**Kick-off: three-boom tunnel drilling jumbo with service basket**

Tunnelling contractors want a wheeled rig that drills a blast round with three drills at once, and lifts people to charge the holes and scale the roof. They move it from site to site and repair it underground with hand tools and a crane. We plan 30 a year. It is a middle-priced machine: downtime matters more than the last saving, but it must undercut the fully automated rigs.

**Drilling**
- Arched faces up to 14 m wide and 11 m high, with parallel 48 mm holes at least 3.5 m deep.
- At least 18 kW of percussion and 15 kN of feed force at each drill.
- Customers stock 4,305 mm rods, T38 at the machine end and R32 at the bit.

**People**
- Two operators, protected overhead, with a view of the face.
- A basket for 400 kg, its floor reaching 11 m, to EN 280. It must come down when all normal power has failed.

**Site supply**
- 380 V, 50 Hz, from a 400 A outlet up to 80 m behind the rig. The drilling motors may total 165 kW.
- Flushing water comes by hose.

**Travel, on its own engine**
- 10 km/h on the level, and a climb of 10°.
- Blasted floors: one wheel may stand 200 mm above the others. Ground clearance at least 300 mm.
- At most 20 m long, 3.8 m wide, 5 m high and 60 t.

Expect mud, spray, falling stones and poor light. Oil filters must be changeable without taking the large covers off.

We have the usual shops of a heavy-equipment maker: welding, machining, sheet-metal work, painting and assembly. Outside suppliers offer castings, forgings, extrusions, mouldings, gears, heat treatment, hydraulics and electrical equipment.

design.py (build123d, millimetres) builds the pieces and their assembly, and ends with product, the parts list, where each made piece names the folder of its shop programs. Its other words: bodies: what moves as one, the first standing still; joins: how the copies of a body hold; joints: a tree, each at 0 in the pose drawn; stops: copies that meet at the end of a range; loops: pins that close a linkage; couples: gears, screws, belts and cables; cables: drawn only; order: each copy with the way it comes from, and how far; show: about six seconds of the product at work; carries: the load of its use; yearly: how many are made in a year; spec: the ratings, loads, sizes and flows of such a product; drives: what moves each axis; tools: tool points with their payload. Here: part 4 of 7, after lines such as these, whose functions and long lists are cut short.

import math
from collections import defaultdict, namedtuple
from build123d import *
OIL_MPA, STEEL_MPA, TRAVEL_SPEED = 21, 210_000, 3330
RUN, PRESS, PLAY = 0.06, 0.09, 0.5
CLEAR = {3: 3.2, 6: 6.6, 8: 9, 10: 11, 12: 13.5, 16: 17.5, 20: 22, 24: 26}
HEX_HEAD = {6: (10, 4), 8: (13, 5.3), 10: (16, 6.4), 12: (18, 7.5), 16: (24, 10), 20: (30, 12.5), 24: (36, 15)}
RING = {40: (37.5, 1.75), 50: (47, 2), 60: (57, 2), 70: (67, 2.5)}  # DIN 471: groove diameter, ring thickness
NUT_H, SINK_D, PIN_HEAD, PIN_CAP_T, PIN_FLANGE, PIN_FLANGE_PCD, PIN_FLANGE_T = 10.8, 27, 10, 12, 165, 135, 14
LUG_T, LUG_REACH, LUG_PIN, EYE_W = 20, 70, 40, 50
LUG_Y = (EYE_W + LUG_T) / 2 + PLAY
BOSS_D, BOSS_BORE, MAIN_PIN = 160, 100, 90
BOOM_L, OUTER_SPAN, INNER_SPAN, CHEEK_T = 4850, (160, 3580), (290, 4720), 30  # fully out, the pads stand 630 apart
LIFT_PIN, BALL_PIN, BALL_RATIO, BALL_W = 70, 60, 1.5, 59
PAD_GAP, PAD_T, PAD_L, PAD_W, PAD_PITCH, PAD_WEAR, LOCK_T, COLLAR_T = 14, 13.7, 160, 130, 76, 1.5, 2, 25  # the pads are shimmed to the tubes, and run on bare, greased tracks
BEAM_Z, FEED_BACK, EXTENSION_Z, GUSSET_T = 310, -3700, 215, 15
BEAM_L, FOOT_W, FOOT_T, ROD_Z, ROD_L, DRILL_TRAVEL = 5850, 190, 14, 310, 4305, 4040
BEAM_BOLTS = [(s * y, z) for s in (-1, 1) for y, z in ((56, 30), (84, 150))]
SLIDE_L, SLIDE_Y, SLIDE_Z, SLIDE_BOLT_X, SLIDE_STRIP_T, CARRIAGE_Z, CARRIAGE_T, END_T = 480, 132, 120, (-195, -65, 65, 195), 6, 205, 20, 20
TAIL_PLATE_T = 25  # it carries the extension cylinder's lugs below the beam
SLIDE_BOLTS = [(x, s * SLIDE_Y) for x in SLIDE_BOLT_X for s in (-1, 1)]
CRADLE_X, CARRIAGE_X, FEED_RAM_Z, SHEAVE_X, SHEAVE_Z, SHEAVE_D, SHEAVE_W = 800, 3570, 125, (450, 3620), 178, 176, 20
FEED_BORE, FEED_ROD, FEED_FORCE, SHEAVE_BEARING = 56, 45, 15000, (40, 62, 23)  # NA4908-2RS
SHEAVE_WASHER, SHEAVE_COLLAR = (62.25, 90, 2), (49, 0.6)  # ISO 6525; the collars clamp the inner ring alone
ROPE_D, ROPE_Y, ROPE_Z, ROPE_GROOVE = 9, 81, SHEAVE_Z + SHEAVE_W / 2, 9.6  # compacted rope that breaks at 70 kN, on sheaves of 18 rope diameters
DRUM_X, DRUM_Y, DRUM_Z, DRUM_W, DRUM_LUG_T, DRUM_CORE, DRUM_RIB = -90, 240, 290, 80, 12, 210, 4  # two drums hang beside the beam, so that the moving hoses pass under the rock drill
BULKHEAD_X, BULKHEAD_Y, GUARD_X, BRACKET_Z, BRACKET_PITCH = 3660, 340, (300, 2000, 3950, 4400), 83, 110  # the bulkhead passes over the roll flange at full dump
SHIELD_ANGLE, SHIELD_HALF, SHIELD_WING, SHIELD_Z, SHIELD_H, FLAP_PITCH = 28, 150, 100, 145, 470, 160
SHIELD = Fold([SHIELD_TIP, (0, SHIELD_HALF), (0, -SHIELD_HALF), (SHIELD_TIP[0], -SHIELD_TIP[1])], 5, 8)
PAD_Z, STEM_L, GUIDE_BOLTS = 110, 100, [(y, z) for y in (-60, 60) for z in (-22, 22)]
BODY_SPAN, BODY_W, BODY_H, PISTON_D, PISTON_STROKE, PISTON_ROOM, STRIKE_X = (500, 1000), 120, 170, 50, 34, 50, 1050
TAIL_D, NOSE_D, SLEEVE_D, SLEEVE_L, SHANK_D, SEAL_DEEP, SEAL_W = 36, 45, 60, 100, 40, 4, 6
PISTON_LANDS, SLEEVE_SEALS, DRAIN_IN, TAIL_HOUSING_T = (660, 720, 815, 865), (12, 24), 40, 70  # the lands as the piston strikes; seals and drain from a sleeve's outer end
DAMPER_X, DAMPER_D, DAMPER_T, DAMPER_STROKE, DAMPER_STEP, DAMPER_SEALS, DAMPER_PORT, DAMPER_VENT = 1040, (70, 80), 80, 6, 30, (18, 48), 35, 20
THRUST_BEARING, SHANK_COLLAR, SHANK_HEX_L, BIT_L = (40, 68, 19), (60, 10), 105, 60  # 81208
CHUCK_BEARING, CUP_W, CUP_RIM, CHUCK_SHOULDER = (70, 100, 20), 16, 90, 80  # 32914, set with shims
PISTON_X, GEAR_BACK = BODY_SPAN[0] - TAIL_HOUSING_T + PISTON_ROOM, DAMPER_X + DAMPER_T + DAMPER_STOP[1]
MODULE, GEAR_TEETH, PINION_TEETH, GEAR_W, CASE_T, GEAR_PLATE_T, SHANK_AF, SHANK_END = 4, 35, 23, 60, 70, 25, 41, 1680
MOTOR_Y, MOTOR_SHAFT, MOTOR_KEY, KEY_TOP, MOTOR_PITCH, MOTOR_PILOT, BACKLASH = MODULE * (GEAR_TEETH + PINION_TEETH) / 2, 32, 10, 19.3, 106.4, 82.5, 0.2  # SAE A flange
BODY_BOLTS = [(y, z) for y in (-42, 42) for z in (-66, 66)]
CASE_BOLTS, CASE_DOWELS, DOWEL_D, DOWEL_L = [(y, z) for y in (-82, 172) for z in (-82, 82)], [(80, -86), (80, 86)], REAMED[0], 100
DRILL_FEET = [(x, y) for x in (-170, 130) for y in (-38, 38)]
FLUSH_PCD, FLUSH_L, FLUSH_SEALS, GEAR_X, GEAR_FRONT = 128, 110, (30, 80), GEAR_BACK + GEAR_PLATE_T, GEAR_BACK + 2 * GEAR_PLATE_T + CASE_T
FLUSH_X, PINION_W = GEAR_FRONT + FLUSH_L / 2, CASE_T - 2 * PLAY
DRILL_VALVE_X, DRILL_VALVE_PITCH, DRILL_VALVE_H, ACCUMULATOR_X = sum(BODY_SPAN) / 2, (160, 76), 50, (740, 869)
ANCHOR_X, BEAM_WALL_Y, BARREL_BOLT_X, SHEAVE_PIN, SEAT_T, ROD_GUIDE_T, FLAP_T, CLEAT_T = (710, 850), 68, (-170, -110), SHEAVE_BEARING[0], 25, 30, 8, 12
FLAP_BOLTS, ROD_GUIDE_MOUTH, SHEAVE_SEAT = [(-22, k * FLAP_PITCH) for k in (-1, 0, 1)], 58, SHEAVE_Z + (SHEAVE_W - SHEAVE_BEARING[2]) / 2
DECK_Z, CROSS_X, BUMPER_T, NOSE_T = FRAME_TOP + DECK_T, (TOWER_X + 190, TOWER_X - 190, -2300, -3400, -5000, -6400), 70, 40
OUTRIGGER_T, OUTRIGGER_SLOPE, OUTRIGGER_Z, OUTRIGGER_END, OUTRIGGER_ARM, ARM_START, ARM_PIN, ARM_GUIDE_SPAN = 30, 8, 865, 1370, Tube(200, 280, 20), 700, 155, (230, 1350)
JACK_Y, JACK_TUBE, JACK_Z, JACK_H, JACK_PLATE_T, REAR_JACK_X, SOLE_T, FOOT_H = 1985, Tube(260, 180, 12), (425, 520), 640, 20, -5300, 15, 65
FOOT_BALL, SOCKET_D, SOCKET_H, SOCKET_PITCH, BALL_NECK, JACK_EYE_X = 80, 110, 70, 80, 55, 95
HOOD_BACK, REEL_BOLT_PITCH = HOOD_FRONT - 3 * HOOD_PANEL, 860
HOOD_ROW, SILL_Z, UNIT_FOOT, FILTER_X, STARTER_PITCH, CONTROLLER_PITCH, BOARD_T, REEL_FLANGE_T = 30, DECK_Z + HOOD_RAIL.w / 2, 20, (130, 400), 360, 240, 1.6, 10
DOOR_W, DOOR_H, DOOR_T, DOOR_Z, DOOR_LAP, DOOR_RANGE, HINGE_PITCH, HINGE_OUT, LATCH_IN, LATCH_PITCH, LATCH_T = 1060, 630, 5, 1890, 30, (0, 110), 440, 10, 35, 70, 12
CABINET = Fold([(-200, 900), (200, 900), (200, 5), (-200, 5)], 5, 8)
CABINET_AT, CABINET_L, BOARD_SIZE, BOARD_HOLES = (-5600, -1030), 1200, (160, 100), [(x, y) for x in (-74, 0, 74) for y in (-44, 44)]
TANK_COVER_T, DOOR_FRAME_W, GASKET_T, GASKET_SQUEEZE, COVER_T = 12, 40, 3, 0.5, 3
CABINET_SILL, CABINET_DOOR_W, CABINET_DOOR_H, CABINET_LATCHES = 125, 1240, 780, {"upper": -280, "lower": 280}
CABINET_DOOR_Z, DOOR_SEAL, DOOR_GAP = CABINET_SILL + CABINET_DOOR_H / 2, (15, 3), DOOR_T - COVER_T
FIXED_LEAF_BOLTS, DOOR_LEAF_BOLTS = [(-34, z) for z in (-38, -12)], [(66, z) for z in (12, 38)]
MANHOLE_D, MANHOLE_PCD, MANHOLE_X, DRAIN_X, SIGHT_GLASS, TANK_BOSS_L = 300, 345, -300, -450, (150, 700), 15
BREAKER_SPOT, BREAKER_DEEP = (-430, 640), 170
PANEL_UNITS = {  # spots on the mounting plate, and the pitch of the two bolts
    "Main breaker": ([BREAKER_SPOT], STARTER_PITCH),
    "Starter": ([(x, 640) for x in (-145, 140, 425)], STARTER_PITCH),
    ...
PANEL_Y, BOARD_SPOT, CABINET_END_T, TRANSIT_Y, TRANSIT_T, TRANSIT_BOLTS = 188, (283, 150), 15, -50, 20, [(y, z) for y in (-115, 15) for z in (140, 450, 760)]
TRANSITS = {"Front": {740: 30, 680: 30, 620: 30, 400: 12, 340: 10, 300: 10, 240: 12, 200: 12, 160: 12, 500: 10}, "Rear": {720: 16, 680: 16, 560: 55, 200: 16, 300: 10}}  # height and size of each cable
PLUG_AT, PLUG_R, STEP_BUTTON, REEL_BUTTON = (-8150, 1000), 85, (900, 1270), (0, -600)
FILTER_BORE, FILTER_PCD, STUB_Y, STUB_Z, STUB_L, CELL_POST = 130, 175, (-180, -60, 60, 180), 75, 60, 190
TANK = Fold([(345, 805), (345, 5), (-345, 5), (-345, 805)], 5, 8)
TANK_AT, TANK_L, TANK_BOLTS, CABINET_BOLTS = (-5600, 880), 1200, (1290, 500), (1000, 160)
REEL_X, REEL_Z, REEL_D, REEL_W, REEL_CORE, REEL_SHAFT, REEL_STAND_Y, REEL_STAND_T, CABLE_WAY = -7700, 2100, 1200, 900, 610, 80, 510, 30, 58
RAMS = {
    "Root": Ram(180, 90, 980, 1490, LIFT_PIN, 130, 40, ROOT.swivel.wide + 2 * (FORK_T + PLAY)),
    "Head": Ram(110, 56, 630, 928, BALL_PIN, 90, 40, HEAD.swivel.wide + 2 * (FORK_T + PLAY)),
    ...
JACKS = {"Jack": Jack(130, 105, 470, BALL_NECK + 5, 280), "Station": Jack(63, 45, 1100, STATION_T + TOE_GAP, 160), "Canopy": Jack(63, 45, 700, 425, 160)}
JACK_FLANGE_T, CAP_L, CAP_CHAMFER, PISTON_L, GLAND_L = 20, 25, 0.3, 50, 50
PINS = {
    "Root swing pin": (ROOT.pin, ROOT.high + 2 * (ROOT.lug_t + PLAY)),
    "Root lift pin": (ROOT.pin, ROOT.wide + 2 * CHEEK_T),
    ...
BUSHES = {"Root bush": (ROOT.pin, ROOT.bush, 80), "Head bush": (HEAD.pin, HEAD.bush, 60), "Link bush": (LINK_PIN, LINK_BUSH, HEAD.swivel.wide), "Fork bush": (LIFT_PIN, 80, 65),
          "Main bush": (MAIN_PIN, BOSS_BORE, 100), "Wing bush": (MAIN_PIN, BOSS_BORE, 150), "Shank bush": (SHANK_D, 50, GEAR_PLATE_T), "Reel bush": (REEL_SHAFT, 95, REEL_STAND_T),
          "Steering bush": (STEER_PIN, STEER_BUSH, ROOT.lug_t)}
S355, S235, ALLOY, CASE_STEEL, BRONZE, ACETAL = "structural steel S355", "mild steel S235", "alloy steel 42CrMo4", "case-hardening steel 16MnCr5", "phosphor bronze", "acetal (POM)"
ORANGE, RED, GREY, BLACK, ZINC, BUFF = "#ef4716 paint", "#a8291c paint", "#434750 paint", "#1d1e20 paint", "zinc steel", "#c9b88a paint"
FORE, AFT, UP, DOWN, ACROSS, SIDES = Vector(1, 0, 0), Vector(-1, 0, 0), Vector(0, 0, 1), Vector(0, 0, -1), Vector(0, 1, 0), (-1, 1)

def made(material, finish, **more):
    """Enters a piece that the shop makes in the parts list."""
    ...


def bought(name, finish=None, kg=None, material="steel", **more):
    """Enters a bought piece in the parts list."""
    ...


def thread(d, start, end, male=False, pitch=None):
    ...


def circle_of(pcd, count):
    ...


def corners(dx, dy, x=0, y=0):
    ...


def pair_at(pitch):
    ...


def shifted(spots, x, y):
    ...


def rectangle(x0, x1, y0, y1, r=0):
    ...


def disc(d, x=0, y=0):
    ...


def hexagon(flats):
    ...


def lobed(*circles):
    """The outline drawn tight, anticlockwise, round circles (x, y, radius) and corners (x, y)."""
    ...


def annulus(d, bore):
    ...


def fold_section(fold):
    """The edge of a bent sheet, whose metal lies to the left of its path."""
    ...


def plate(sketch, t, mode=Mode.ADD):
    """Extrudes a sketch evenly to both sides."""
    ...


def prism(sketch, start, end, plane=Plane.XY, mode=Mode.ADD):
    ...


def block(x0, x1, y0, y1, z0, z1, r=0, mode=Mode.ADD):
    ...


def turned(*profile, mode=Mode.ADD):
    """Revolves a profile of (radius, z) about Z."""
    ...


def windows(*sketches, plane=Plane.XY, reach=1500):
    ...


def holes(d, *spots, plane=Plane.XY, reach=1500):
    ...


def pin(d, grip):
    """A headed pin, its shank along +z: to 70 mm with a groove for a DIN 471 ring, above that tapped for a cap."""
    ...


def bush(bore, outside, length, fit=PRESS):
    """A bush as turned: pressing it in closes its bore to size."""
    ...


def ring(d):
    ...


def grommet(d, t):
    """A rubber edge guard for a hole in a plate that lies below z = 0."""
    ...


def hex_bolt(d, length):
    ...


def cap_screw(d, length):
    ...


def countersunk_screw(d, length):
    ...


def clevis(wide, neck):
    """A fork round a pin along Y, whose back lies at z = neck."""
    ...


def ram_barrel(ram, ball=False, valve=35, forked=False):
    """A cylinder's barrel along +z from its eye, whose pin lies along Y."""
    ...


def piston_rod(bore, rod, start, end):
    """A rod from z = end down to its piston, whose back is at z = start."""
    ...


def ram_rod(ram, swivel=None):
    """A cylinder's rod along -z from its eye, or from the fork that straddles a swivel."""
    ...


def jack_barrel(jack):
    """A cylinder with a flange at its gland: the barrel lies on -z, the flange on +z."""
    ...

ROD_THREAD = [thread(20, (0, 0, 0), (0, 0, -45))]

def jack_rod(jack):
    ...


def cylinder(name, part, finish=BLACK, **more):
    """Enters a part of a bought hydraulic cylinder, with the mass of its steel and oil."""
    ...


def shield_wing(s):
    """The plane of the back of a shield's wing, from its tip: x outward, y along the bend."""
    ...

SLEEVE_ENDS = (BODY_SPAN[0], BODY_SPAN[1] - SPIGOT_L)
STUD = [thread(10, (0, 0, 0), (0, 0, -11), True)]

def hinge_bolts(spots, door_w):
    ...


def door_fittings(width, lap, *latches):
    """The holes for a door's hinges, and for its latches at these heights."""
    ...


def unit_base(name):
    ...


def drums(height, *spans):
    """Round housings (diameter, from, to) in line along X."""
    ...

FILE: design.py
@bought("diesel power unit 194 kW with radiator, base tank, 28 V alternator and travel pump", GREY, 980)
def make_diesel_unit():
    with BuildPart() as p:
        unit_base("Diesel unit")
        block(-900, 560, -330, 330, UNIT_FOOT, 220, 20)
        block(-560, 480, -220, 220, 220, 800, 30)
        block(-520, 440, -130, 130, 800, 950, 40)
        block(-900, -740, -400, 400, 220, 1100, 15)
        drums(680, (620, -740, -640), (120, -640, -560))
        drums(480, (500, 480, 640), (280, 640, 1000))
        for y, d in ((-290, 220), (290, 260)):
            prism(disc(d, y, 800), -380, 300, Plane.YZ)
    return p.part


@bought("screw compressor 11 kW 380 V, 1.6 m3/min at 8 bar, with line oiler", "#3d5a80 paint", 210)
def make_compressor():
    with BuildPart() as p:
        unit_base("Compressor")
        block(-300, 300, -150, 150, UNIT_FOOT, 420, 20)
        drums(540, (280, -280, 280))
    return p.part


@bought("water booster pump 11 kW 380 V, 260 L/min at 15 bar, with oil cooler", "#3d5a80 paint", 170)
def make_water_pump():
    with BuildPart() as p:
        unit_base("Water pump")
        turned((0, UNIT_FOOT), (110, UNIT_FOOT), (110, 480), (160, 500), (160, 900, 30), (0, 900))
        drums(110, (140, -230, 230))
    return p.part


@bought("emergency pump 24 V 2.2 kW, 6 L/min at 180 bar, with relief valve, 150 A fuse and hold-to-run switch", "#3d5a80 paint", 18)
def make_emergency_pump():
    """Brings the basket down when mains and diesel have both failed (EN 280)."""
    with BuildPart() as p:
        unit_base("Emergency pump")
        block(-60, 60, -70, 70, UNIT_FOOT, 140, 8)
        turned((0, 140), (58, 140), (58, 340, 12), (0, 340))
        block(-30, 30, -100, -50, 230, 310, 6)
    return p.part


@bought("starter battery 12 V 180 Ah in its tray", "black plastic", 48, "PP")
def make_battery():
    with BuildPart() as p:
        unit_base("Battery")
        block(-105, 105, -240, 240, UNIT_FOOT, 240, 8)
        for s in SIDES:
            prism(disc(18, 0, s * CELL_POST), 240, 260)
    return p.part


@bought("terminal clamp with isolator, 500 A starter fuse and 50 A fuse", "red plastic", 0.3, "PA6")
def make_terminal_fuse():
    with BuildPart() as p:
        block(-70, 25, -25, 25, 0, 40, 6)
        prism(disc(18), 0, 20, mode=Mode.SUBTRACT)
    return p.part


@made(S235, GREY)
def make_tank_shell():
    with BuildPart() as p:
        plate(fold_section(TANK), TANK_L)
        holes(CLEAR[24], (0, DRAIN_X), plane=Plane.XZ, reach=10)
    return p.part


def tank_end(d, *spots):
    half, top = TANK.path[0]
    with BuildPart() as p:
        plate(rectangle(-half - 10, half + 10, 0, top), TANK.t)
        holes(d, *spots)
    return p.part


@made(S235, GREY)
def make_tank_back():
    return tank_end(CLEAR[24], SIGHT_GLASS)


@made(S235, GREY)
def make_tank_front():
    return tank_end(52, *((y, STUB_Z) for y in STUB_Y))


@made(S235, GREY)
def make_tank_stub():
    with BuildPart() as p:
        prism(annulus(60, 52), 0, STUB_L)
    return p.part


@made(S235, GREY)
def make_tank_lid():
    with BuildPart() as p:
        plate(rectangle(-TANK_L / 2 - 10, TANK_L / 2 + 10, -360, 360, 10), 12)
        holes(FILTER_BORE + 1, *((x, 0) for x in FILTER_X))
        holes(10, *(bolt for x in FILTER_X for bolt in shifted(circle_of(FILTER_PCD, 4), x, 0)), *shifted(circle_of(MANHOLE_PCD, 8), MANHOLE_X, 0))
        holes(MANHOLE_D, (MANHOLE_X, 0))
    return p.part


@made(S235, GREY)
def make_tank_cover():
    with BuildPart() as p:
        plate(disc(MANHOLE_PCD + 45), TANK_COVER_T)
        holes(CLEAR[10], *circle_of(MANHOLE_PCD, 8))
    return p.part


@made("rubber NBR", "black rubber")
def make_tank_gasket():
    with BuildPart() as p:
        plate(annulus(MANHOLE_PCD + 45, MANHOLE_D), GASKET_T)
        holes(CLEAR[10], *circle_of(MANHOLE_PCD, 8))
    return p.part


@made(S235, GREY)
def make_tank_boss():
    with BuildPart() as p:
        plate(disc(52), TANK_BOSS_L)
        holes(24)
    return p.part


PLUG_THREAD = [thread(24, (0, 0, 0), (0, 0, -14), True)]


@bought("magnetic drain plug M24 with bonded seal", ZINC, 0.15, threads=PLUG_THREAD)
def make_drain_plug():
    return hex_bolt(24, 14)


@bought("oil level sight glass M24 with bonded seal", "brass", 0.1, "brass", threads=PLUG_THREAD)
def make_sight_glass():
    with BuildPart() as p:
        add(hex_bolt(24, 14))
        prism(disc(22), 12, HEX_HEAD[24][1], mode=Mode.SUBTRACT)
    return p.part


@made(S235, GREY)
def make_tank_foot():
    with BuildPart() as p:
        plate(rectangle(-TANK_BOLTS[0] / 2 - 30, TANK_BOLTS[0] / 2 + 30, -40, 40, 10), SOLE_T)
        holes(CLEAR[16], *((s * TANK_BOLTS[0] / 2, 0) for s in SIDES))
    return p.part


@bought("tank-top return filter 10 um, 400 L/min, with breather and flange seal", BLACK, 9, "aluminium")
def make_oil_filter():
    r = FILTER_BORE / 2
    with BuildPart() as p:
        turned((0, -350), (r, -350), (r, 0), (102, 0), (102, 13), (70, 13), (70, 110, 20), (0, 110))
        holes(CLEAR[10], *circle_of(FILTER_PCD, 4))
    return p.part


@made(S235, GREY)
def make_cabinet_shell():
    with BuildPart() as p:
        plate(fold_section(CABINET), CABINET_L)
        holes(CLEAR[16], *corners(*CABINET_BOLTS[::-1]), plane=Plane.XZ, reach=10)
    return p.part


@made(S235, GREY)
def make_cabinet_end():
    with BuildPart() as p:
        plate(rectangle(-200, 205, 0, 905), CABINET_END_T)
        windows(rectangle(TRANSIT_Y - 45, TRANSIT_Y + 45, 130, 780, 30))
        holes(10, *TRANSIT_BOLTS)
    return p.part


ISOLATOR_SPOT = (-BREAKER_SPOT[0], CABINET_DOOR_Z - BREAKER_SPOT[1])


def door_outline(inset, r):
    """So far inside the edge of the cabinet's door, whose hinges lie on -x and whose sill on +y."""
    return rectangle(inset - CABINET_DOOR_W / 2, CABINET_DOOR_W / 2 - inset, inset - CABINET_DOOR_H / 2, CABINET_DOOR_H / 2 - inset, r)


@made(S235, GREY)
def make_cabinet_frame():
    with BuildPart() as p:
        plate(rectangle(-CABINET_DOOR_W / 2 - 60, CABINET_DOOR_W / 2, -CABINET_DOOR_H / 2, CABINET_DOOR_Z, 5), CABINET.t)
        windows(door_outline(DOOR_FRAME_W, 10))
        holes(6, *hinge_bolts(FIXED_LEAF_BOLTS, CABINET_DOOR_W))
    return p.part


@bought(f"self-adhesive EPDM foam seal {DOOR_SEAL[0]} x {DOOR_SEAL[1]}", "black rubber", 0.03, "foam")
def make_cabinet_gasket():
    """Drawn free: the latches squeeze it by a third."""
    with BuildPart() as p:
        prism(door_outline(3, 20), 0, DOOR_SEAL[1])
        windows(door_outline(3 + DOOR_SEAL[0], 5))
    return p.part


@made(S235, GREY)
def make_cabinet_door():
    with BuildPart() as p:
        plate(door_outline(0, 5), COVER_T)
        holes(22, ISOLATOR_SPOT)
        holes(6, *shifted(pair_at(LATCH_PITCH), *ISOLATOR_SPOT))
        door_fittings(CABINET_DOOR_W, DOOR_FRAME_W, *CABINET_LATCHES.values())
    return p.part


@bought("lockable rotary handle IP65 with door interlock and shaft, for the main breaker", "red plastic", 0.6, "PA6")
def make_isolator_handle():
    reach = PANEL_Y - BREAKER_DEEP - CABINET.path[0][0] + CABINET.t + DOOR_T
    with BuildPart() as p:
        block(-48, 48, -48, 48, 0, LATCH_T, 8)
        prism(disc(12), -reach, 0)
        prism(disc(44), LATCH_T, 30)
        block(-12, 12, -70, 30, 30, 50, 8)
        holes(CLEAR[6], *pair_at(LATCH_PITCH))
    return p.part


def fixings(spots, pitch):
    return [(x, z + s * pitch / 2) for x, z in spots for s in SIDES]


@made(S235, ZINC)
def make_mounting_plate():
    with BuildPart() as p:
        plate(rectangle(-580, 580, 40, 870, 10), 12)
        holes(8, *(bolt for unit in PANEL_UNITS.values() for bolt in fixings(*unit)))
        holes(3, *shifted(BOARD_HOLES, *BOARD_SPOT))
    return p.part


def panel_unit(w, pitch, deep):
    with BuildPart() as p:
        block(-w / 2, w / 2, -pitch / 2 - 12, pitch / 2 + 12, 0, 5, 5)
        block(-w / 2, w / 2, 20 - pitch / 2, pitch / 2 - 20, 5, deep, 8)
        holes(CLEAR[8], *fixings([(0, 0)], pitch))
    return p.part


@bought("star-delta starter 380 V 75 kW with breaker, earth-fault and overload relay, 24 V coil", "grey plastic", 16, "PC")
def make_starter():
    return panel_unit(260, STARTER_PITCH, 170)


@bought("main breaker 380 V 400 A with earth-fault relay, and two 25 A motor starters with 24 V coils", "grey plastic", 14, "PC")
def make_main_breaker():
    return panel_unit(240, STARTER_PITCH, BREAKER_DEEP)


@bought("earth bar with eight terminals", "brass", 0.9, "brass")
def make_earth_bar():
    return panel_unit(24, CONTROLLER_PITCH, 22)


@bought("charger 380 V to 28 V 40 A, with twelve fused outputs", "grey plastic", 4, "aluminium")
def make_charger():
    return panel_unit(160, CONTROLLER_PITCH, 70)


@bought("safety relay 24 V, two channels with cross-fault detection, force-guided contacts and monitored reset (ISO 13849 PL e)", "yellow plastic", 0.4, "PC")
def make_safety_relay():
    return panel_unit(45, PANEL_UNITS["Safety relay"][1], 115)


def transit(cables):
    with BuildPart() as p:
        plate(rectangle(TRANSIT_Y - 80, TRANSIT_Y + 80, 110, 800, 12), TRANSIT_T)
        holes(CLEAR[10], *TRANSIT_BOLTS)
        for z, d in cables.items():
            holes(d, (TRANSIT_Y, z))
    return p.part


@bought(f"split cable transit IP65, sealing and gripping {len(TRANSITS['Front'])} cables", "black plastic", 2.6, "PA6")
def make_front_transit():
    return transit(TRANSITS["Front"])


@bought(f"split cable transit IP65, sealing and gripping {len(TRANSITS['Rear'])} cables", "black plastic", 2.6, "PA6")
def make_rear_transit():
    return transit(TRANSITS["Rear"])


@bought("cable lug 95 mm2, M16", "copper", 0.09, "copper")
def make_earth_lug():
    with BuildPart() as p:
        block(-16, 16, -16, 30, 0, 5, 8)
        block(-10, 10, 24, 55, 0, 20, 3)
        holes(CLEAR[16])
    return p.part


@bought("mobile controller 24 V, CAN, IP67", "black plastic", 1.2, "aluminium")
def make_controller():
    return panel_unit(160, CONTROLLER_PITCH, 50)


@bought("emergency stop button, two channels, in an IP67 box with M10 stud", "red plastic", 0.4, "PC", threads=STUD)
def make_stop_button():
    with BuildPart() as p:
        block(-36, 36, -36, 36, 0, 45, 8)
        turned((0, -11), (5, -11), (5, 45), (12, 45), (12, 58), (21, 58), (21, 70, 6), (0, 70))
    return p.part


@made("FR4", "green")
def make_stop_board():
    with BuildPart() as p:
        block(-BOARD_SIZE[0] / 2, BOARD_SIZE[0] / 2, -BOARD_SIZE[1] / 2, BOARD_SIZE[1] / 2, 0, BOARD_T)
        holes(CLEAR[3], *BOARD_HOLES)
    return p.part


@bought("hexagon spacer M3 x 10, male and female", "brass", 0.002, "brass", threads=[thread(3, (0, 0, 0), (0, 0, -6), True), thread(3, (0, 0, 10), (0, 0, 3))])
def make_board_spacer():
    with BuildPart() as p:
        prism(hexagon(5.5), 0, 10)
        prism(disc(3), -6, 0)
        prism(disc(3), 3, 10, mode=Mode.SUBTRACT)
    return p.part


@made(S355, GREY)
def make_reel_stand():
    with BuildPart() as p:
        plate(lobed((0, 0, 120), (-380, DECK_Z + UNIT_FOOT - REEL_Z), (380, DECK_Z + UNIT_FOOT - REEL_Z)), REEL_STAND_T)
        holes(BUSHES["Reel bush"][1])
        holes(260, (0, -420))
        holes(10, REEL_BUTTON)
    return p.part


@made(S355, GREY)
def make_reel_foot():
    with BuildPart() as p:
        plate(rectangle(-REEL_BOLT_PITCH / 2 - 35, REEL_BOLT_PITCH / 2 + 35, -45, 45, 10), UNIT_FOOT)
        holes(CLEAR[16], *((s * REEL_BOLT_PITCH / 2, 0) for s in SIDES))
    return p.part


@made(S355, GREY)
def make_motor_plate():
    with BuildPart() as p:
        plate(annulus(180, MOTOR_PILOT), GEAR_PLATE_T)
        holes(12, *fixings([(0, 0)], MOTOR_PITCH))
    return p.part


@made(S235, ORANGE)
def make_reel_core():
    with BuildPart() as p:
        plate(annulus(REEL_CORE, REEL_CORE - 16), REEL_W)
        holes(CABLE_WAY, (0, 200), plane=Plane.YZ.offset(REEL_CORE / 2), reach=20)
    return p.part


@made(S235, ORANGE)
def make_reel_flange():
    with BuildPart() as p:
        plate(annulus(REEL_D, CABLE_WAY), REEL_FLANGE_T)
        holes(170, *circle_of(900, 8))
    return p.part


def stub_axle(bore):
    shoulder, r = REEL_STAND_Y - (REEL_STAND_T + REEL_W) / 2 - REEL_FLANGE_T - PLAY, (REEL_SHAFT - RUN) / 2
    end = shoulder + REEL_STAND_T
    turned((bore / 2, 0), (58, 0), (58, shoulder), (r, shoulder), (r, end - 1), (r - 1, end), (bore / 2, end))


@made(S355, GREY)
def make_reel_stub():
    with BuildPart() as p:
        stub_axle(MOTOR_SHAFT)
        windows(rectangle(0, KEY_TOP, -MOTOR_KEY / 2, MOTOR_KEY / 2))
    return p.part


@made(S355, GREY)
def make_cable_stub():
    with BuildPart() as p:
        stub_axle(CABLE_WAY)
    return p.part


@bought("slip ring unit 4 x 400 A 380 V, with geared limit switch", GREY, 24)
def make_slip_rings():
    with BuildPart() as p:
        turned((0, -450), (40, -450), (40, -360), (130, -360, 15), (130, -110), (40, -110), (40, -15), (70, -15), (70, 0), (0, 0))  # the limit switch stands on the end, between the ways to the screws
        holes(CLEAR[12], *fixings([(0, 0)], MOTOR_PITCH), reach=16)
        holes(24, *fixings([(0, 0)], MOTOR_PITCH), plane=Plane.XY.offset(-300), reach=200)
    return p.part


@bought("mains plug 380 V 400 A, three poles and earth", "red plastic", 12, "aluminium")
def make_mains_plug():
    with BuildPart() as p:
        block(0, 260, -PLUG_R, PLUG_R, 0, 2 * PLUG_R, 20)
        drums(PLUG_R, (90, -100, 0), (150, 260, 380))
    return p.part


@bought("trailing cable 3 x 185 + 95 mm2, 100 m, wound", "black rubber", 860, "rubber")
def make_trailing_cable():
    with BuildPart() as p:
        plate(annulus(REEL_CORE + 330, REEL_CORE), REEL_W - 2)
    return p.part


# ---------------------------------------------------------------- Pins, bushes, cylinders and fasteners


@made(ALLOY, "steel")
def make_basket_boom_pin():
    return pin(*PINS["Basket boom pin"])


@made(ALLOY, "steel")
def make_basket_pin():
    return pin(*PINS["Basket pin"])


@made(ALLOY, "steel")
def make_drum_pin():
    return pin(*PINS["Drum pin"])


@made(ALLOY, "steel")
def make_dump_shaft():
    return pin(*PINS["Dump shaft"])


@made(ALLOY, "steel")
def make_fork_pin():
    return pin(*PINS["Fork pin"])


@made(ALLOY, "steel")
def make_head_ball_pin():
    return pin(*PINS["Head ball pin"])


@made(ALLOY, "steel")
def make_head_lift_pin():
    return pin(*PINS["Head lift pin"])


@made(ALLOY, "steel")
def make_head_swing_pin():
    return pin(*PINS["Head swing pin"])


@made(ALLOY, "steel")
def make_holder_pin():
    return pin(*PINS["Holder pin"])


@made(ALLOY, "steel")
def make_inner_boom_pin():
    return pin(*PINS["Inner boom pin"])


@made(ALLOY, "steel")
def make_link_pin():
    return pin(*PINS["Link pin"])


@made(ALLOY, "steel")
def make_lug_pin():
    return pin(*PINS["Lug pin"])


@made(ALLOY, "steel")
def make_outer_boom_pin():
    return pin(*PINS["Outer boom pin"])


@made(ALLOY, "steel")
def make_outrigger_pin():
    return pin(*PINS["Outrigger pin"])


@made(ALLOY, "steel")
def make_pendulum_pin():
    return pin(*PINS["Pendulum pin"])


@made(S355, ZINC)
def make_pin_cap():
    with BuildPart() as p:
        plate(disc(MAIN_PIN + 35), PIN_CAP_T)
        holes(CLEAR[20])
    return p.part


@made(ALLOY, "steel")
def make_root_ball_pin():
    return pin(*PINS["Root ball pin"])


@made(ALLOY, "steel")
def make_root_lift_pin():
    return pin(*PINS["Root lift pin"])


@made(ALLOY, "steel")
def make_root_swing_pin():
    return pin(*PINS["Root swing pin"])


@made(ALLOY, "steel")
def make_steering_pin():
    return pin(*PINS["Steering pin"])


@made(ALLOY, "steel")
def make_wing_foot_pin():
    return pin(*PINS["Wing foot pin"])


@made(ALLOY, "steel")
def make_wing_link_pin():
    return pin(*PINS["Wing link pin"])


@made(BRONZE, "bronze")
def make_fork_bush():
    return bush(*BUSHES["Fork bush"])


@made(BRONZE, "bronze")
def make_head_bush():
    return bush(*BUSHES["Head bush"])


@made(BRONZE, "bronze")
def make_link_bush():
    return bush(*BUSHES["Link bush"])


@made(BRONZE, "bronze")
def make_main_bush():
    return bush(*BUSHES["Main bush"])


@made(BRONZE, "bronze")
def make_reel_bush():
    return bush(*BUSHES["Reel bush"])


@made(BRONZE, "bronze")
def make_root_bush():
    return bush(*BUSHES["Root bush"])


@made(BRONZE, "bronze")
def make_shank_bush():
    return bush(*BUSHES["Shank bush"])


@made(BRONZE, "bronze")
def make_steering_bush():
    return bush(*BUSHES["Steering bush"])


@made(BRONZE, "bronze")
def make_wing_bush():
    return bush(*BUSHES["Wing bush"])

@cylinder("Canopy", "barrel")
def make_canopy_barrel():
    return jack_barrel(JACKS["Canopy"])


@cylinder("Canopy", "rod", threads=ROD_THREAD)
def make_canopy_rod():
    return jack_rod(JACKS["Canopy"])


@cylinder("Extension", "barrel")
def make_extension_barrel():
    return ram_barrel(RAMS["Extension"], valve=0)  # its valve is a cartridge in the cap


@cylinder("Extension", "rod")
def make_extension_rod():
    return ram_rod(RAMS["Extension"])


@cylinder("Jack", "barrel")
def make_jack_barrel():
    return jack_barrel(JACKS["Jack"])


@cylinder("Jack", "rod")
def make_jack_rod():
    jack = JACKS["Jack"]
    with BuildPart() as p:
        piston_rod(jack.bore, jack.rod, -GLAND_L - jack.stroke - PISTON_L - jack.tip, -BALL_NECK)
        prism(disc(50), -BALL_NECK, 0)
        Sphere(FOOT_BALL / 2 - 0.1)
    return p.part


@cylinder("Jack", "socket", BUFF, threads=[thread(12, (x, y, SOLE_T), (x, y, SOLE_T + 18)) for x, y in pair_at(SOCKET_PITCH)])
def make_jack_socket():
    """Comes closed round the rod's ball, and lets the foot lie flat on rough rock."""
    with BuildPart() as p:
        turned((0, SOLE_T), (SOCKET_D / 2, SOLE_T), (SOCKET_D / 2, SOLE_T + SOCKET_H, 6), (0, SOLE_T + SOCKET_H))
        with Locations((0, 0, FOOT_H)):
            Sphere(FOOT_BALL / 2, mode=Mode.SUBTRACT)
        holes(12, *pair_at(SOCKET_PITCH), reach=SOLE_T + 18)
    return p.part


@cylinder("Lift", "barrel")
def make_lift_barrel():
    return ram_barrel(RAMS["Lift"])


@cylinder("Lift", "rod")
def make_lift_rod():
    return ram_rod(RAMS["Lift"])


@cylinder("Outrigger", "barrel")
def make_outrigger_barrel():
    return ram_barrel(RAMS["Outrigger"])


@cylinder("Outrigger", "rod")
def make_outrigger_rod():
    return ram_rod(RAMS["Outrigger"])


@cylinder("Stage", "barrel")
def make_stage_barrel():
    return ram_barrel(RAMS["Stage"], valve=22)


@cylinder("Stage", "rod")
def make_stage_rod():
    return ram_rod(RAMS["Stage"])


@cylinder("Station", "barrel")
def make_station_barrel():
    return jack_barrel(JACKS["Station"])


@cylinder("Station", "rod", threads=ROD_THREAD)
def make_station_rod():
    return jack_rod(JACKS["Station"])


@cylinder("Steering", "barrel")
def make_steering_barrel():
    return ram_barrel(RAMS["Steering"], forked=True)


@cylinder("Steering", "rod")
def make_steering_rod():
    ram = RAMS["Steering"]
    with BuildPart() as p:
        piston_rod(ram.bore, ram.rod, ram.neck + CAP_L - ram.closed, -ram.neck)
        clevis(ram.end_w, -ram.neck)
        holes(ram.pin, plane=Plane.XZ)
    return p.part


@cylinder("Telescope", "barrel")
def make_telescope_barrel():
    return ram_barrel(RAMS["Telescope"], valve=0)  # its valve is a cartridge in the cap


@cylinder("Telescope", "rod")
def make_telescope_rod():
    return ram_rod(RAMS["Telescope"])


@cylinder("Under", "barrel")
def make_under_barrel():
    return ram_barrel(RAMS["Under"])


@cylinder("Under", "rod")
def make_under_rod():
    return ram_rod(RAMS["Under"])


@cylinder("Utility", "barrel")
def make_utility_barrel():
    return ram_barrel(RAMS["Utility"])


@cylinder("Utility", "rod")
def make_utility_rod():
    return ram_rod(RAMS["Utility"])


@bought("ISO4017 M10x25")
def make_bolt_m10x25():
    return hex_bolt(10, 25)


@bought("ISO4017 M10x35")
def make_bolt_m10x35():
    return hex_bolt(10, 35)


@bought("ISO4017 M12x110")
def make_bolt_m12x110():
    return hex_bolt(12, 110)


@bought("ISO4017 M12x30")
def make_bolt_m12x30():
    return hex_bolt(12, 30)


@bought("ISO4017 M12x45")
def make_bolt_m12x45():
    return hex_bolt(12, 45)


@bought("ISO4017 M16x40")
def make_bolt_m16x40():
    return hex_bolt(16, 40)


@bought("ISO4017 M20x40")
def make_bolt_m20x40():
    return hex_bolt(20, 40)


@bought("ISO4017 M20x55")
def make_bolt_m20x55():
    return hex_bolt(20, 55)


@bought("ISO4017 M24x65")
def make_bolt_m24x65():
    return hex_bolt(24, 65)


@bought("ISO4017 M6x16")
def make_bolt_m6x16():
    return hex_bolt(6, 16)


@bought("ISO4017 M8x16")
def make_bolt_m8x16():
    return hex_bolt(8, 16)


@bought("ISO10642 M12x25")
def make_countersunk_m12x25():
    return countersunk_screw(12, 25)


@bought("ISO10642 M12x180")
def make_countersunk_m12x180():
    return countersunk_screw(12, 180)


@bought("rubber grommet for a hole of 115 in plate of 30", "black rubber", 0.083, "rubber NBR")
def make_grommet_115x30():
    return grommet(115, 30)


@bought("rubber grommet for a hole of 18 in plate of 5", "black rubber", 0.002, "rubber NBR")
def make_grommet_18x5():
    return grommet(18, 5)


@bought("rubber grommet for a hole of 56 in plate of 20", "black rubber", 0.03, "rubber NBR")
def make_grommet_56x20():
    return grommet(56, 20)


@bought("rubber grommet for a hole of 92 in plate of 5", "black rubber", 0.023, "rubber NBR")
def make_grommet_92x5():
    return grommet(92, 5)


@bought("retaining ring DIN 471 40 (circlip)", "blackened steel", 0.01, "spring steel", flexible=True)
def make_ring_40():
    return ring(40)


@bought("retaining ring DIN 471 50 (circlip)", "blackened steel", 0.01, "spring steel", flexible=True)
def make_ring_50():
    return ring(50)


@bought("retaining ring DIN 471 60 (circlip)", "blackened steel", 0.01, "spring steel", flexible=True)
def make_ring_60():
    return ring(60)


@bought("retaining ring DIN 471 70 (circlip)", "blackened steel", 0.01, "spring steel", flexible=True)
def make_ring_70():
    return ring(70)


@bought("ISO4762 M12x35")
def make_screw_m12x35():
    return cap_screw(12, 35)


@bought("ISO4762 M16x55")
def make_screw_m16x55():
    return cap_screw(16, 55)


@bought("ISO4762 M3x6")
def make_screw_m3x6():
    return cap_screw(3, 6)


# ---------------------------------------------------------------- Fitting: places, bodies, joins and order

PLACES, BODIES = defaultdict(list), defaultdict(list, frame=[])
JOINS, JOINTS, STOPS, LOOPS, COUPLES, DRIVES, TOOLS, FLOWS, LOADS, CABLES, ORDER = ([] for _ in range(11))
RIG = Rot(0, 0, -90)
Link = namedtuple("Link", "body frame")


def at(frame, *point):
    return (frame * Pos(*point)).position


def heading(frame, way):
    return at(frame, way) - frame.position


def listed(vector, digits=3):
    return [round(v, digits) for v in vector]


def on(x, y, z, way=UP, x_dir=None):
    """A piece's origin at a point, its z along a way."""
    return Location(Plane((x, y, z), x_dir=x_dir or (ACROSS if abs(way.X) > 0.9 else FORE), z_dir=way))


def side(y, x=0, z=0, turn=0):
    """Stands a plate lengthwise."""
    return on(x, y, z, -ACROSS) * Rot(0, 0, turn)


def front(x, y=0, z=0, s=1):
    """Stands a plate across the rig, or lays a section along it; s = -1 turns it face about."""
    return on(x, y, z, FORE * s, ACROSS * s)


class Bench:
    """One stage of the assembly. Places and ways are in the frame of the link that is being worked on."""

    def __init__(self, name, link):
        self.name, self.link, self.steps = name, link, []

    def to(self, link):
        self.link = link
        return self

    def copy(self, piece, spot=Pos(), link=None):
        body, frame = link or self.link
        PLACES[piece].append(frame * spot)
        BODIES[body].append(f"{piece}-{len(PLACES[piece])}")
        return BODIES[body][-1]

    def step(self, names, way, travel=400):
        self.steps.append({"put": names, "from": listed(heading(self.link.frame, way), 7), "travel": travel} if self.steps else {"put": names})

    def then(self, *moves, steps=1):
        """Adds straight moves to the way of the last steps, seen from their place outward."""
        for step in self.steps[-steps:]:
            first = Vector(*step.pop("from")) * step.pop("travel")
            step["path"] = [listed(first, 5), *(listed(heading(self.link.frame, move)) for move in moves)]

    def put(self, piece, *spots, way=UP, travel=400, **joins):
        """Brings copies in from a way; weld=, press= and the like name the copies that they are joined to."""
        names = [self.copy(piece, spot) for spot in spots or [Pos()]]
        self.step(names, way, travel)
        JOINS.extend([name, other, kind] for kind, others in joins.items() for other in others for name in names)
        return names[:]

    def insert(self, piece, *spots, end=-1, travel=120, **joins):
        """Brings copies in along their own z, from its minus or plus end."""
        return self.put(piece, *spots, way=heading(spots[0], UP * end), travel=travel, **joins)

    def screw(self, piece, face, *spots):
        """Screws at spots (x, y) of a face whose z points at the fitter."""
        return self.insert(piece, *(face * Pos(*spot, 0) for spot in spots or [(0, 0)]), end=1, travel=int(piece.rpartition("x")[2]) + 5)

    def screw_round(self, piece, face, out, *spots):
        """Screws that stand round something: those on each side of the face's y axis come in from that side."""
        for s in SIDES:
            self.screw(piece, face, *(spot for spot in spots if (spot[0] >= 0) == (s > 0)))
            self.then(heading(face, FORE * (s * out)))

    def bushes(self, piece, middle, length, seat):
        """A bush in each end of a bore that lies along the z of middle."""
        for turn in (0, 180)[:1 + (length > BUSHES[piece][2])]:
            self.insert(piece, middle * Rot(turn, 0, 0) * Pos(0, 0, length / 2 - BUSHES[piece][2]), end=1, travel=max(120, BUSHES[piece][2] + 20), press=seat)

    def grommets(self, d, t, face, plate_copy, *spots):
        self.insert(f"Grommet {d}x{t}", *(face * Pos(*spot, 0) for spot in spots), end=1, travel=t + 10, snap=plate_copy)

    def pin(self, piece, middle, *moves):
        """A pin that goes in along the z of middle, and its ring or cap."""
        d, grip = PINS[piece]
        end = middle * Pos(0, 0, grip / 2 + PLAY)
        pins = self.insert(piece, middle * Pos(0, 0, -grip / 2), travel=grip + 15)
        if moves:
            self.then(*moves)
        if d in RING:
            self.insert(f"Ring {d}", end, end=1, travel=20, snap=pins)
        else:
            self.insert("Pin cap", end * Pos(0, 0, PIN_CAP_T / 2), end=1, travel=20)
            self.screw("Bolt m20x40", end * Pos(0, 0, PIN_CAP_T))
        return pins

    def take(self, other, way, travel=800):
        ORDER.append({"group": other.name, "steps": other.steps})
        self.step(["@" + other.name], way, travel)


def joint(name, kind, parent, place, axis, span=None, value=0, **more):
    """A hinge or slide at a place of the parent link, set to a value; gives the link that it moves."""
    frame = parent.frame * place
    JOINTS.append({"name": name, "type": kind, "on": parent.body, "moves": name, "at": list(frame.position), "axis": list(heading(frame, axis)),
                   **({"range": [round(end - value, 2) for end in span]} if span else {}), **more})
    return Link(name, frame * (Pos(axis * value) if kind == "slide" else Location((0, 0, 0), tuple(axis), value)))


def drive(link, by, rated, speed, **more):
    # The peak is the setting of the relief valve; the brake of a cylinder or actuator is its load-holding valve
    DRIVES.append({"joint": link.body, "by": by, "rated": round(rated), "peak": round(rated * 1.1), "speed": speed, "brake": True, **more})


def end_stops(link, *pairs):
    span = next(j["range"] for j in JOINTS if j["name"] == link.body)
    STOPS.extend({"joint": link.body, "at": end, "between": pair} for end, pair in zip(span, pairs * 2))


def push(bore):
    return OIL_MPA * math.pi * bore ** 2 / 4


def pull(kind):
    return push(RAMS[kind].bore) - push(RAMS[kind].rod)


def aimed(link, start, target, pin_way):
    """In a link's frame: a place at start whose z points at a target (a point of the product) and whose y lies along a pin; and the distance."""
    run = at(link.frame.inverse(), target) - Vector(start)
    return on(*start, run.normalized(), pin_way.cross(run).normalized()), run.length


def straight_ram(bench, kind, fixed, moving, base, out, way, travel, speed):
    """A cylinder that lies along the slide which it drives. It pulls with full pressure; a relief valve keeps its push to half of what would buckle a bare rod of its whole length."""
    ram = RAMS[kind]
    pair = [bench.copy(f"{kind} barrel", base, fixed), bench.copy(f"{kind} rod", base * Pos(0, 0, ram.closed + out), Link(moving.body, fixed.frame))]
    bench.step(pair, way, travel)
    end_stops(moving, pair)
    buckling = math.pi ** 3 * STEEL_MPA * ram.rod ** 4 / 64 / (ram.closed + ram.stroke) ** 2
    drive(moving, pair, min(push(ram.bore) if kind == "Outrigger" else pull(kind), buckling / 2), speed)


def swinging_ram(bench, name, kind, base, start, other, end, pin_way, way, travel=400):
    """A cylinder pinned between a point of one link and a point of another."""
    target = at(other.frame, *end)
    place, length = aimed(base, start, target, pin_way)
    barrel = joint(f"{name} barrel", "hinge", base, place, ACROSS)
    rod = joint(f"{name} rod", "slide", barrel, Pos(), UP, None, length)
    LOOPS.append({"between": [rod.body, other.body], "at": list(target), "axis": list(heading(base.frame, pin_way))})
    pair = [bench.copy(f"{kind} barrel", link=barrel), bench.copy(f"{kind} rod", link=rod)]
    bench.step(pair, way, travel)
    return pair


def tripod_lugs(bench, t, backing):
    upper = bench.put(f"{t.name} swing lug", *(Pos(0, 0, s * ((t.high + t.lug_t) / 2 + PLAY)) for s in SIDES), way=FORE, weld=backing)
    lower = bench.put(f"{t.name} link lug", *(Pos(0, 0, s * ((t.swivel.high + t.swivel.lug_t) / 2 + PLAY) - t.drop) for s in SIDES), way=FORE, weld=backing)
    bench.put(f"{t.name} lug web", *(side(s * t.web_y, 0, -t.drop) for s in SIDES), way=FORE, weld=backing + lower)
    bench.put(f"{t.name} lug rib", *(side(s * t.web_y) for s in SIDES), way=FORE, weld=backing + lower[1:] + upper[:1])


def tripod_cheeks(bench, t, tube):
    for s in SIDES:
        y = s * (t.wide + CHEEK_T) / 2
        bench.put(f"{t.name} fork cheek", side(y), way=ACROSS * s, weld=tube)
        bench.put(f"{t.name} ball cheek", side(y, t.ball_x, -t.ball_z), way=ACROSS * s, weld=tube)


def bushed_cross(t, link):
    bench = Bench(f"{link.body} cross", link)
    block_copy = bench.put(f"{t.name} cross")
    bench.bushes(f"{t.name} bush", Pos(), t.high, block_copy)
    bench.bushes(f"{t.name} bush", side(0, t.offset), t.wide - 4, block_copy)
    return bench


def tripod_rams(bench, tag, t, support, boom):
    """Two cylinders, each from a crossed link on the support to a ball on the boom."""
    pairs, swivel, ball_y = [], t.swivel, (PINS[f"{t.name} ball pin"][1] - BALL_W) / 2
    for s, letter in zip(SIDES, "ab"):
        name, foot, ball = f"{tag} {t.name.lower()} ram {letter}", Vector(0, s * t.spread, -t.drop), side(s * ball_y, t.ball_x, -t.ball_z)
        target = (boom.frame * ball).position
        run = at(support.frame.inverse(), target) - foot
        link = joint(f"{name} link", "hinge", support, Pos(foot), UP, None, math.degrees(math.atan2(run.Y, run.X)))
        place, length = aimed(link, (swivel.reach, 0, 0), target, ACROSS)
        rod = joint(f"{name} rod", "hinge", link, place * Rot(0, 180, 0), ACROSS)
        barrel = joint(f"{name} barrel", "slide", rod, Pos(), DOWN, None, length)
        LOOPS.append({"between": [barrel.body, boom.body], "type": "ball", "at": list(target), "axis": list(heading(boom.frame, ACROSS))})
        aside = Bench(link.body, link)
        link_copy = aside.put(swivel.piece, side(0))
        aside.bushes(swivel.bush, Pos(), swivel.high, link_copy)
        aside.bushes(swivel.fork_bush, side(0, swivel.reach), swivel.wide, link_copy)
        bench.to(support).take(aside, ACROSS * s)
        bench.pin(swivel.pin, Pos(foot))
        pairs.append([bench.copy(f"{t.name} barrel", Rot(0, 0, 180), barrel), bench.copy(f"{t.name} rod", link=rod)])
        bench.step([*pairs[-1], bench.copy(f"{t.name} ball", ball, boom)], (Vector(run.X, run.Y).normalized() + DOWN * 6).normalized(), 60)
        bench.then(DOWN * 400)
        bench.to(rod).pin(swivel.fork_pin, on(0, 0, 0, ACROSS * -s))
    bench.to(boom).pin(f"{t.name} ball pin", side(0, t.ball_x, -t.ball_z))
    return pairs


def pad_seats(tube, x, edge, inset=0):
    """Places on the four faces of a tube along X, each with its z outward: for a pad, or on top and bottom for a strip at each edge."""
    faces = [on(x, way.Y * (tube.w / 2 - inset), way.Z * (tube.h / 2 - inset), way) for way in (UP, DOWN, ACROSS, -ACROSS)]
    paired = 2 * bool(edge)
    return [("strip", face * Pos(0, s * edge, 0)) for face in faces[:paired] for s in SIDES] + [("pad", face) for face in faces[paired:]]


def tail_pads(bench, tube, start, edge=0):
    for kind, face in pad_seats(tube, start + PAD_L / 2, edge):
        bench.insert(f"Tail {kind}", face, end=1)
        bench.screw("Countersunk m12x25", face * Pos(0, 0, PAD_T - PAD_WEAR), *pair_at(PAD_PITCH))


def mouth_pads(bench, tube, end, *inner, edge=0, travel=PAD_L + 5, lift=0, over=0):
    """The pads go into a tube's mouth while the inner tube is drawn a little out. In a thick wall a second lock plate keeps the bolts' tips under the wear allowance."""
    bolt, plates = ("Bolt m12x30", 1) if tube.wall < OUTRIGGER_T else ("Bolt m12x45", 2)
    for kind, face in pad_seats(tube, end - PAD_L / 2, edge, tube.wall):
        bench.put(f"Wear {kind}", face, way=FORE, travel=travel)
        if inner:
            bench.steps[-1]["aside"] = {name: listed(heading(link.frame, FORE * 200), 5) for link in inner for name in BODIES[link.body]}
        if lift:
            bench.then(heading(face, UP * lift))
        for k in range(plates):
            bench.insert("Pad lock plate", face * Pos(0, 0, tube.wall + (k + 0.5) * LOCK_T), end=1)
        bench.screw(bolt, face * Pos(0, 0, tube.wall + plates * LOCK_T), *pair_at(PAD_PITCH))
        if over and heading(face, UP).Z > -0.5:
            bench.then(FORE * over, steps=2)


def sealed(bench, piece, spot, way, seal, *grooves):
    """A housing gets its rod seals, and is then pushed over the rod."""
    aside = Bench(f"{bench.name} {piece.lower()}", bench.link)
    housing = aside.put(piece, spot)
    for z in grooves:
        aside.put(seal, spot * Pos(0, 0, z), travel=120)
    bench.take(aside, way)
    return housing


def fit_rock_drill(tag, cradle):
    bench = Bench(f"{tag} rock drill", Link(cradle.body, cradle.frame * front(0, 0, ROD_Z)))
    body, back = bench.link, BODY_SPAN[0]
    spindle = joint(f"{tag} rotation", "hinge", body, Pos(0, 0, GEAR_X), UP)
    pinion = joint(f"{tag} pinion", "hinge", body, Pos(MOTOR_Y, 0, GEAR_BACK), UP)
    piston = joint(f"{tag} percussion", "slide", body, Pos(0, 0, PISTON_X - PISTON_ROOM), UP, (0, PISTON_ROOM), PISTON_ROOM, holds_by="load")
    barrel = bench.put("Percussion cylinder")
    hammer = bench.to(piston).put("Impact piston", way=DOWN, travel=600)
    for end, spot, way in (("Tail", Pos(0, 0, back), DOWN), ("Nose", on(0, 0, SLEEVE_ENDS[1], DOWN, AFT), UP)):
        JOINS.append([*sealed(bench.to(body), f"{end} sleeve", spot, way, f"{end} seal", *SLEEVE_SEALS), *barrel, "press"])
    bench.to(body).put("Tail housing", Pos(0, 0, back - TAIL_HOUSING_T / 2), way=DOWN)
    head = bench.put("Back head", Pos(0, 0, back - TAIL_HOUSING_T - GEAR_PLATE_T / 2), way=DOWN)
    bench.screw("Bolt m12x110", on(0, 0, back - TAIL_HOUSING_T - GEAR_PLATE_T, DOWN), *BODY_BOLTS)
    recoil = Link(joint(f"{tag} recoil", "slide", body, Pos(0, 0, GEAR_BACK), DOWN, (0, DAMPER_STROKE), holds_by="load").body, body.frame)
    damper, seat = Bench(f"{tag} damper", recoil), Pos(0, 0, DAMPER_X + DAMPER_T - THRUST_BEARING[2])
    plunger = damper.put("Damper piston", Pos(0, 0, DAMPER_X))
    damper.bushes("Shank bush", seat * Pos(0, 0, -1 - GEAR_PLATE_T / 2), GEAR_PLATE_T, plunger)
    for size, z in zip(("Small", "Large"), DAMPER_SEALS):
        damper.put(f"{size} damper seal", Pos(0, 0, DAMPER_X + z), way=DOWN if size == "Small" else UP, travel=60)
    damper.put("Thrust bearing", seat)
    housing = bench.put("Damper housing")
    bench.take(damper, UP)
    end_stops(recoil, plunger + bench.put("Damper stop", Pos(0, 0, DAMPER_X + DAMPER_T)), plunger + housing)
    case = bench.put("Rear gear plate", Pos(0, 0, GEAR_BACK + GEAR_PLATE_T / 2))
    bench.screw("Countersunk m12x180", Pos(0, 0, GEAR_X), *BODY_BOLTS)
    motor = [bench.copy("Motor case", Pos(MOTOR_Y, 0, GEAR_BACK)), bench.copy("Motor shaft", link=pinion)]
    bench.step(motor, DOWN)
    bench.screw("Screw m12x35", on(MOTOR_Y, 0, GEAR_BACK - 15, DOWN), (0, -MOTOR_PITCH / 2), (0, MOTOR_PITCH / 2))
    small = bench.to(pinion).put("Drill pinion", Pos(0, 0, GEAR_PLATE_T + PLAY))
    shank = bench.to(spindle).put("Shank", Pos(0, 0, -GEAR_X))
    chuck = Bench(f"{tag} chuck", spindle)
    large = chuck.put("Chuck gear")
    for s in SIDES:
        end = on(0, 0, CASE_T / 2 + s * (CASE_T / 2 + CHUCK_BEARING[2]), DOWN * s)
        rings = [chuck.copy("Chuck bearing cone", end), chuck.copy("Chuck bearing cup", end, Link(body.body, spindle.frame))]
        chuck.step(rings, UP * s, 120)
        JOINS.append([rings[0], *large, "press"])
    bench.take(chuck, UP)
    case += bench.to(body).put("Gear case", Pos(0, 0, GEAR_X + CASE_T / 2))
    gear_plate, face = bench.put("Front gear plate", Pos(0, 0, GEAR_FRONT - GEAR_PLATE_T / 2)), Pos(0, 0, GEAR_FRONT)
    bench.put("Case dowel", *(Pos(*spot, GEAR_X + (CASE_T - DOWEL_L) / 2) for spot in CASE_DOWELS), press=case + gear_plate)
    bench.screw("Bolt m12x110", face, *CASE_BOLTS)
    water = Bench(f"{tag} flushing head", Link(body.body, body.frame * on(0, 0, GEAR_FRONT, DOWN, AFT)))
    gland = water.put("Flushing head")
    for z in FLUSH_SEALS[::-1]:
        water.put("Shank seal", Pos(0, 0, -z - SEAL_W), travel=120)
    water.bushes("Shank bush", Pos(0, 0, -GEAR_PLATE_T / 2), GEAR_PLATE_T, gland)
    bench.take(water, UP)
    bench.screw("Screw m12x35", face * Pos(0, 0, 20), *circle_of(FLUSH_PCD, 4))
    top = on(0, BODY_H / 2, DRILL_VALVE_X, ACROSS, UP)
    bench.insert("Reversing valve", top, end=1)
    bench.screw("Bolt m10x35", top * Pos(0, 0, 22), *corners(*DRILL_VALVE_PITCH))
    bench.insert("Accumulator", *(on(-BODY_W / 2, 0, z, AFT) for z in ACCUMULATOR_X), end=1)
    end_stops(piston, hammer + head, hammer + shank)
    COUPLES.append({"follows": pinion.body, "drive": spindle.body, "ratio": -GEAR_TEETH / PINION_TEETH, "between": small + large})
    drive(spindle, motor, 671, 292 * 6, brake=False)
    return bench, spindle, gear_plate


def vee_slides(bench, x):
    for s, letter in zip(SIDES, "ab"):
        slide = Bench(f"{bench.name} slide {letter}", bench.link)
        slide.put("Vee slide", front(x, s=s), way=ACROSS * -s, press=slide.put("Slide holder", front(x, s=s)))
        bench.take(slide, DOWN)
    bench.put("Slide strip", *(Pos(x, s * SLIDE_Y, SLIDE_Z - SLIDE_STRIP_T / 2) for s in SIDES), way=DOWN)
    bench.screw("Bolt m12x110", on(x, 0, SLIDE_Z - SLIDE_STRIP_T, DOWN), *SLIDE_BOLTS)


def rod_guide(bench, face):
    bench.put("Rod guide", face * Pos(0, 0, ROD_GUIDE_T / 2), way=FORE)
    bench.screw("Bolt m12x45", face * Pos(0, 0, ROD_GUIDE_T), *GUIDE_BOLTS)


def rope_adjuster(bench, face, t, *moves):
    """A rope's stud through an end plate, from its inner face: the outer nut tensions the rope, the inner one locks it."""
    stud = Bench(f"{bench.name} rope end", bench.link)
    stud.put("Rope end", face * Pos(0, 0, 40))
    stud.insert("Nut m12", face)
    bench.take(stud, heading(face, UP), 200)
    if moves:
        bench.then(*moves)
    bench.insert("Nut m12", face * Pos(0, 0, -t - NUT_H))


def fit_feed(tag, feed, s):
    """The feed of one boom; its hoses arrive on the side -s, and its drums hang on the other."""
    cradle = joint(f"{tag} drill feed", "slide", feed, Pos(), FORE, (0, DRILL_TRAVEL))
    carriage = joint(f"{tag} carriage", "slide", feed, Pos(), FORE, (0, DRILL_TRAVEL / 2))
    deck = CARRIAGE_Z + CARRIAGE_T / 2
    drill, spindle, gear_plate = fit_rock_drill(tag, cradle)
    sled = Bench(f"{tag} cradle", cradle)
    base = sled.put("Cradle plate", Pos(CRADLE_X, 0, deck))
    sled.put("Rope anchor", *(front(x) for x in ANCHOR_X), way=DOWN, weld=base)
    for k, x in zip(SIDES, ANCHOR_X):
        sled.put("Rope end", front(x + k * SEAT_T / 2, ROPE_Y, ROPE_Z, k), way=FORE * k)
    vee_slides(sled, CRADLE_X)
    sled.take(drill, UP)
    sled.screw("Bolt m16x40", on(CRADLE_X, 0, CARRIAGE_Z, DOWN), *DRILL_FEET)

    truck = Bench(f"{tag} carriage", carriage)
    base = truck.put("Carriage plate", on(CARRIAGE_X, 0, deck, UP * s))
    guide, drum = front(CARRIAGE_X + SLIDE_L / 2 - 20, 0, ROD_Z), on(CARRIAGE_X + DRUM_X, s * DRUM_Y, DRUM_Z, ACROSS * -s)
    truck.put("Guide stand", guide * Pos(0, 0, -END_T / 2), weld=base)
    truck.put("Drum lug", *(side(s * DRUM_Y + k * (DRUM_W + DRUM_LUG_T / 2 + PLAY), CARRIAGE_X + DRUM_X, DRUM_Z) for k in SIDES), weld=base)
    rod_guide(truck, guide)
    for turn in (0, 180):
        truck.put("Hose drum", drum * Rot(turn, 0, 0))
    truck.pin("Drum pin", drum)
    vee_slides(truck, CARRIAGE_X)

    bench = Bench(f"{tag} feed", feed)
    bench.put("Feed beam", front(0))
    for x, way in ((BEAM_L / 4, AFT), (BEAM_L * 3 / 4, FORE)):
        bench.put("Guide strip", *(front(x, s=k) for k in SIDES), way=way, travel=BEAM_L / 2 + 50)
    ram = [bench.copy("Feed rod", on(0, 0, FEED_RAM_Z, AFT)), bench.copy("Feed barrel", front(0, 0, FEED_RAM_Z), carriage)]
    bench.step(ram, UP)
    for x, rider in zip(SHEAVE_X, (sled, truck)):
        sheave = Bench(f"{rider.name} sheave", carriage)
        sheave.put("Sheave bearing", Pos(x, 0, SHEAVE_SEAT), press=sheave.put("Rope sheave", Pos(x, 0, SHEAVE_Z)))
        bench.to(carriage).put("Sheave washer", Pos(x, 0, SHEAVE_SEAT - SHEAVE_COLLAR[1]))
        bench.take(sheave, UP)
        bench.put("Sheave washer", Pos(x, 0, SHEAVE_Z + SHEAVE_W))
        bench.insert("Sheave pin", on(x, 0, SHEAVE_SEAT + SHEAVE_BEARING[2], DOWN))
        bench.take(rider, FORE, BEAM_L - x + 600)
    bench.to(carriage).screw("Bolt m16x40", Pos(CARRIAGE_X, 0, CARRIAGE_Z + CARRIAGE_T), *((x, 0) for x in BARREL_BOLT_X))

    tail = Bench(f"{tag} feed tail", feed)
    tail_plate = tail.put("Feed tail plate", front(-TAIL_PLATE_T / 2, s=s))
    tail.put("Ram lug", *(side(k * LUG_Y, LUG_REACH, EXTENSION_Z - BEAM_Z) for k in SIDES), way=FORE, weld=tail_plate)
    rope_adjuster(tail, front(0, -ROPE_Y, ROPE_Z), TAIL_PLATE_T)
    bench.to(feed).take(tail, AFT)
    bench.screw("Bolt m12x45", front(-TAIL_PLATE_T, s=-1), *BEAM_BOLTS)
    bench.screw("Bolt m20x55", front(-TAIL_PLATE_T, s=-1), (0, FEED_RAM_Z))
    bench.to(spindle).put("Coupling sleeve", Pos(0, 0, SHANK_END - GEAR_X), travel=100)
    bench.put("Drill rod", Pos(0, 0, SHANK_END - GEAR_X), travel=ROD_L + 100)

    face = front(BEAM_L + SHIELD.t + END_T)
    nose = Bench(f"{tag} feed nose", feed)
    stem = nose.put("Pad stem", face * Pos(0, PAD_Z, 0), way=FORE, weld=nose.put("Nose plate", face * Pos(0, 0, -END_T / 2)))
    nose.put("Pad seat", face * Pos(0, PAD_Z, STEM_L + SEAT_T / 2), way=FORE, weld=stem)
    shield = Pos(BEAM_L, 0, SHIELD_Z)
    bench.to(feed).put("Nose shield", shield, way=FORE)
    for k in SIDES:
        wing = shield * shield_wing(k).location
        bench.insert("Nose flap", wing * Pos(0, 0, -FLAP_T / 2), travel=30)
        bench.insert("Flap strip", wing * Pos(0, 0, -FLAP_T - CLEAT_T / 2), travel=30)
        bench.screw("Bolt m10x25", wing * Pos(0, 0, SHIELD.t), *FLAP_BOLTS)
    bench.take(nose, FORE)
    bench.screw("Bolt m12x45", face, *BEAM_BOLTS)
    rod_guide(bench, face * Pos(0, ROD_Z, 0))
    rope_adjuster(bench, front(BEAM_L, -ROPE_Y, ROPE_Z, -1), SHIELD.t + END_T, UP * 600)
    bit = bench.to(spindle).put("Drill bit", Pos(0, 0, SHANK_END + ROD_L - GEAR_X))
    bench.to(feed).put("Rock pad", face * Pos(0, PAD_Z, STEM_L + SEAT_T), way=FORE)
    for piece, x, y in (("Hose bulkhead", BULKHEAD_X, 0), *(("Hose guard", x, BEAM_WALL_Y + CLEAT_T) for x in GUARD_X)):
        bracket, wall = Bench(f"{tag} {piece.lower()} at {x}", feed), on(x, -s * BEAM_WALL_Y, BRACKET_Z, ACROSS * -s)
        bracket.put(piece, front(x, -s * y, BRACKET_Z, -s), way=ACROSS * -s, weld=bracket.put("Bracket foot", wall * Pos(0, 0, CLEAT_T / 2)))
        bench.take(bracket, ACROSS * -s)
        bench.screw("Bolt m10x25", wall * Pos(0, 0, CLEAT_T), *pair_at(BRACKET_PITCH))
    COUPLES.append({"follows": carriage.body, "drive": cradle.body, "ratio": 0.5, "cable": True})
    end_stops(cradle, ram, gear_plate + base)
    end_stops(carriage, ram)
    drive(cradle, ram, FEED_FORCE, 65)  # 135 bar in the cylinder, halved by the rope
    TOOLS.append({"on": bit[0], "at": listed(at(feed.frame, SHANK_END + ROD_L + BIT_L, 0, ROD_Z)), "payload_kg": 0})  # it carries nothing; it pushes
    FLOWS.append({"of": "water", "bar": 15, "in": listed(at(feed.frame, FLUSH_X, 0, ROD_Z + 38)), "out": listed(at(feed.frame, SHANK_END + ROD_L + BIT_L - 9, 0, ROD_Z)), "bore": 6})
    LOADS.append({"on": bit[0], "newtons": FEED_FORCE, "way": listed(heading(feed.frame, AFT)), "at": TOOLS[-1]["at"]})
    return bench, cradle, carriage
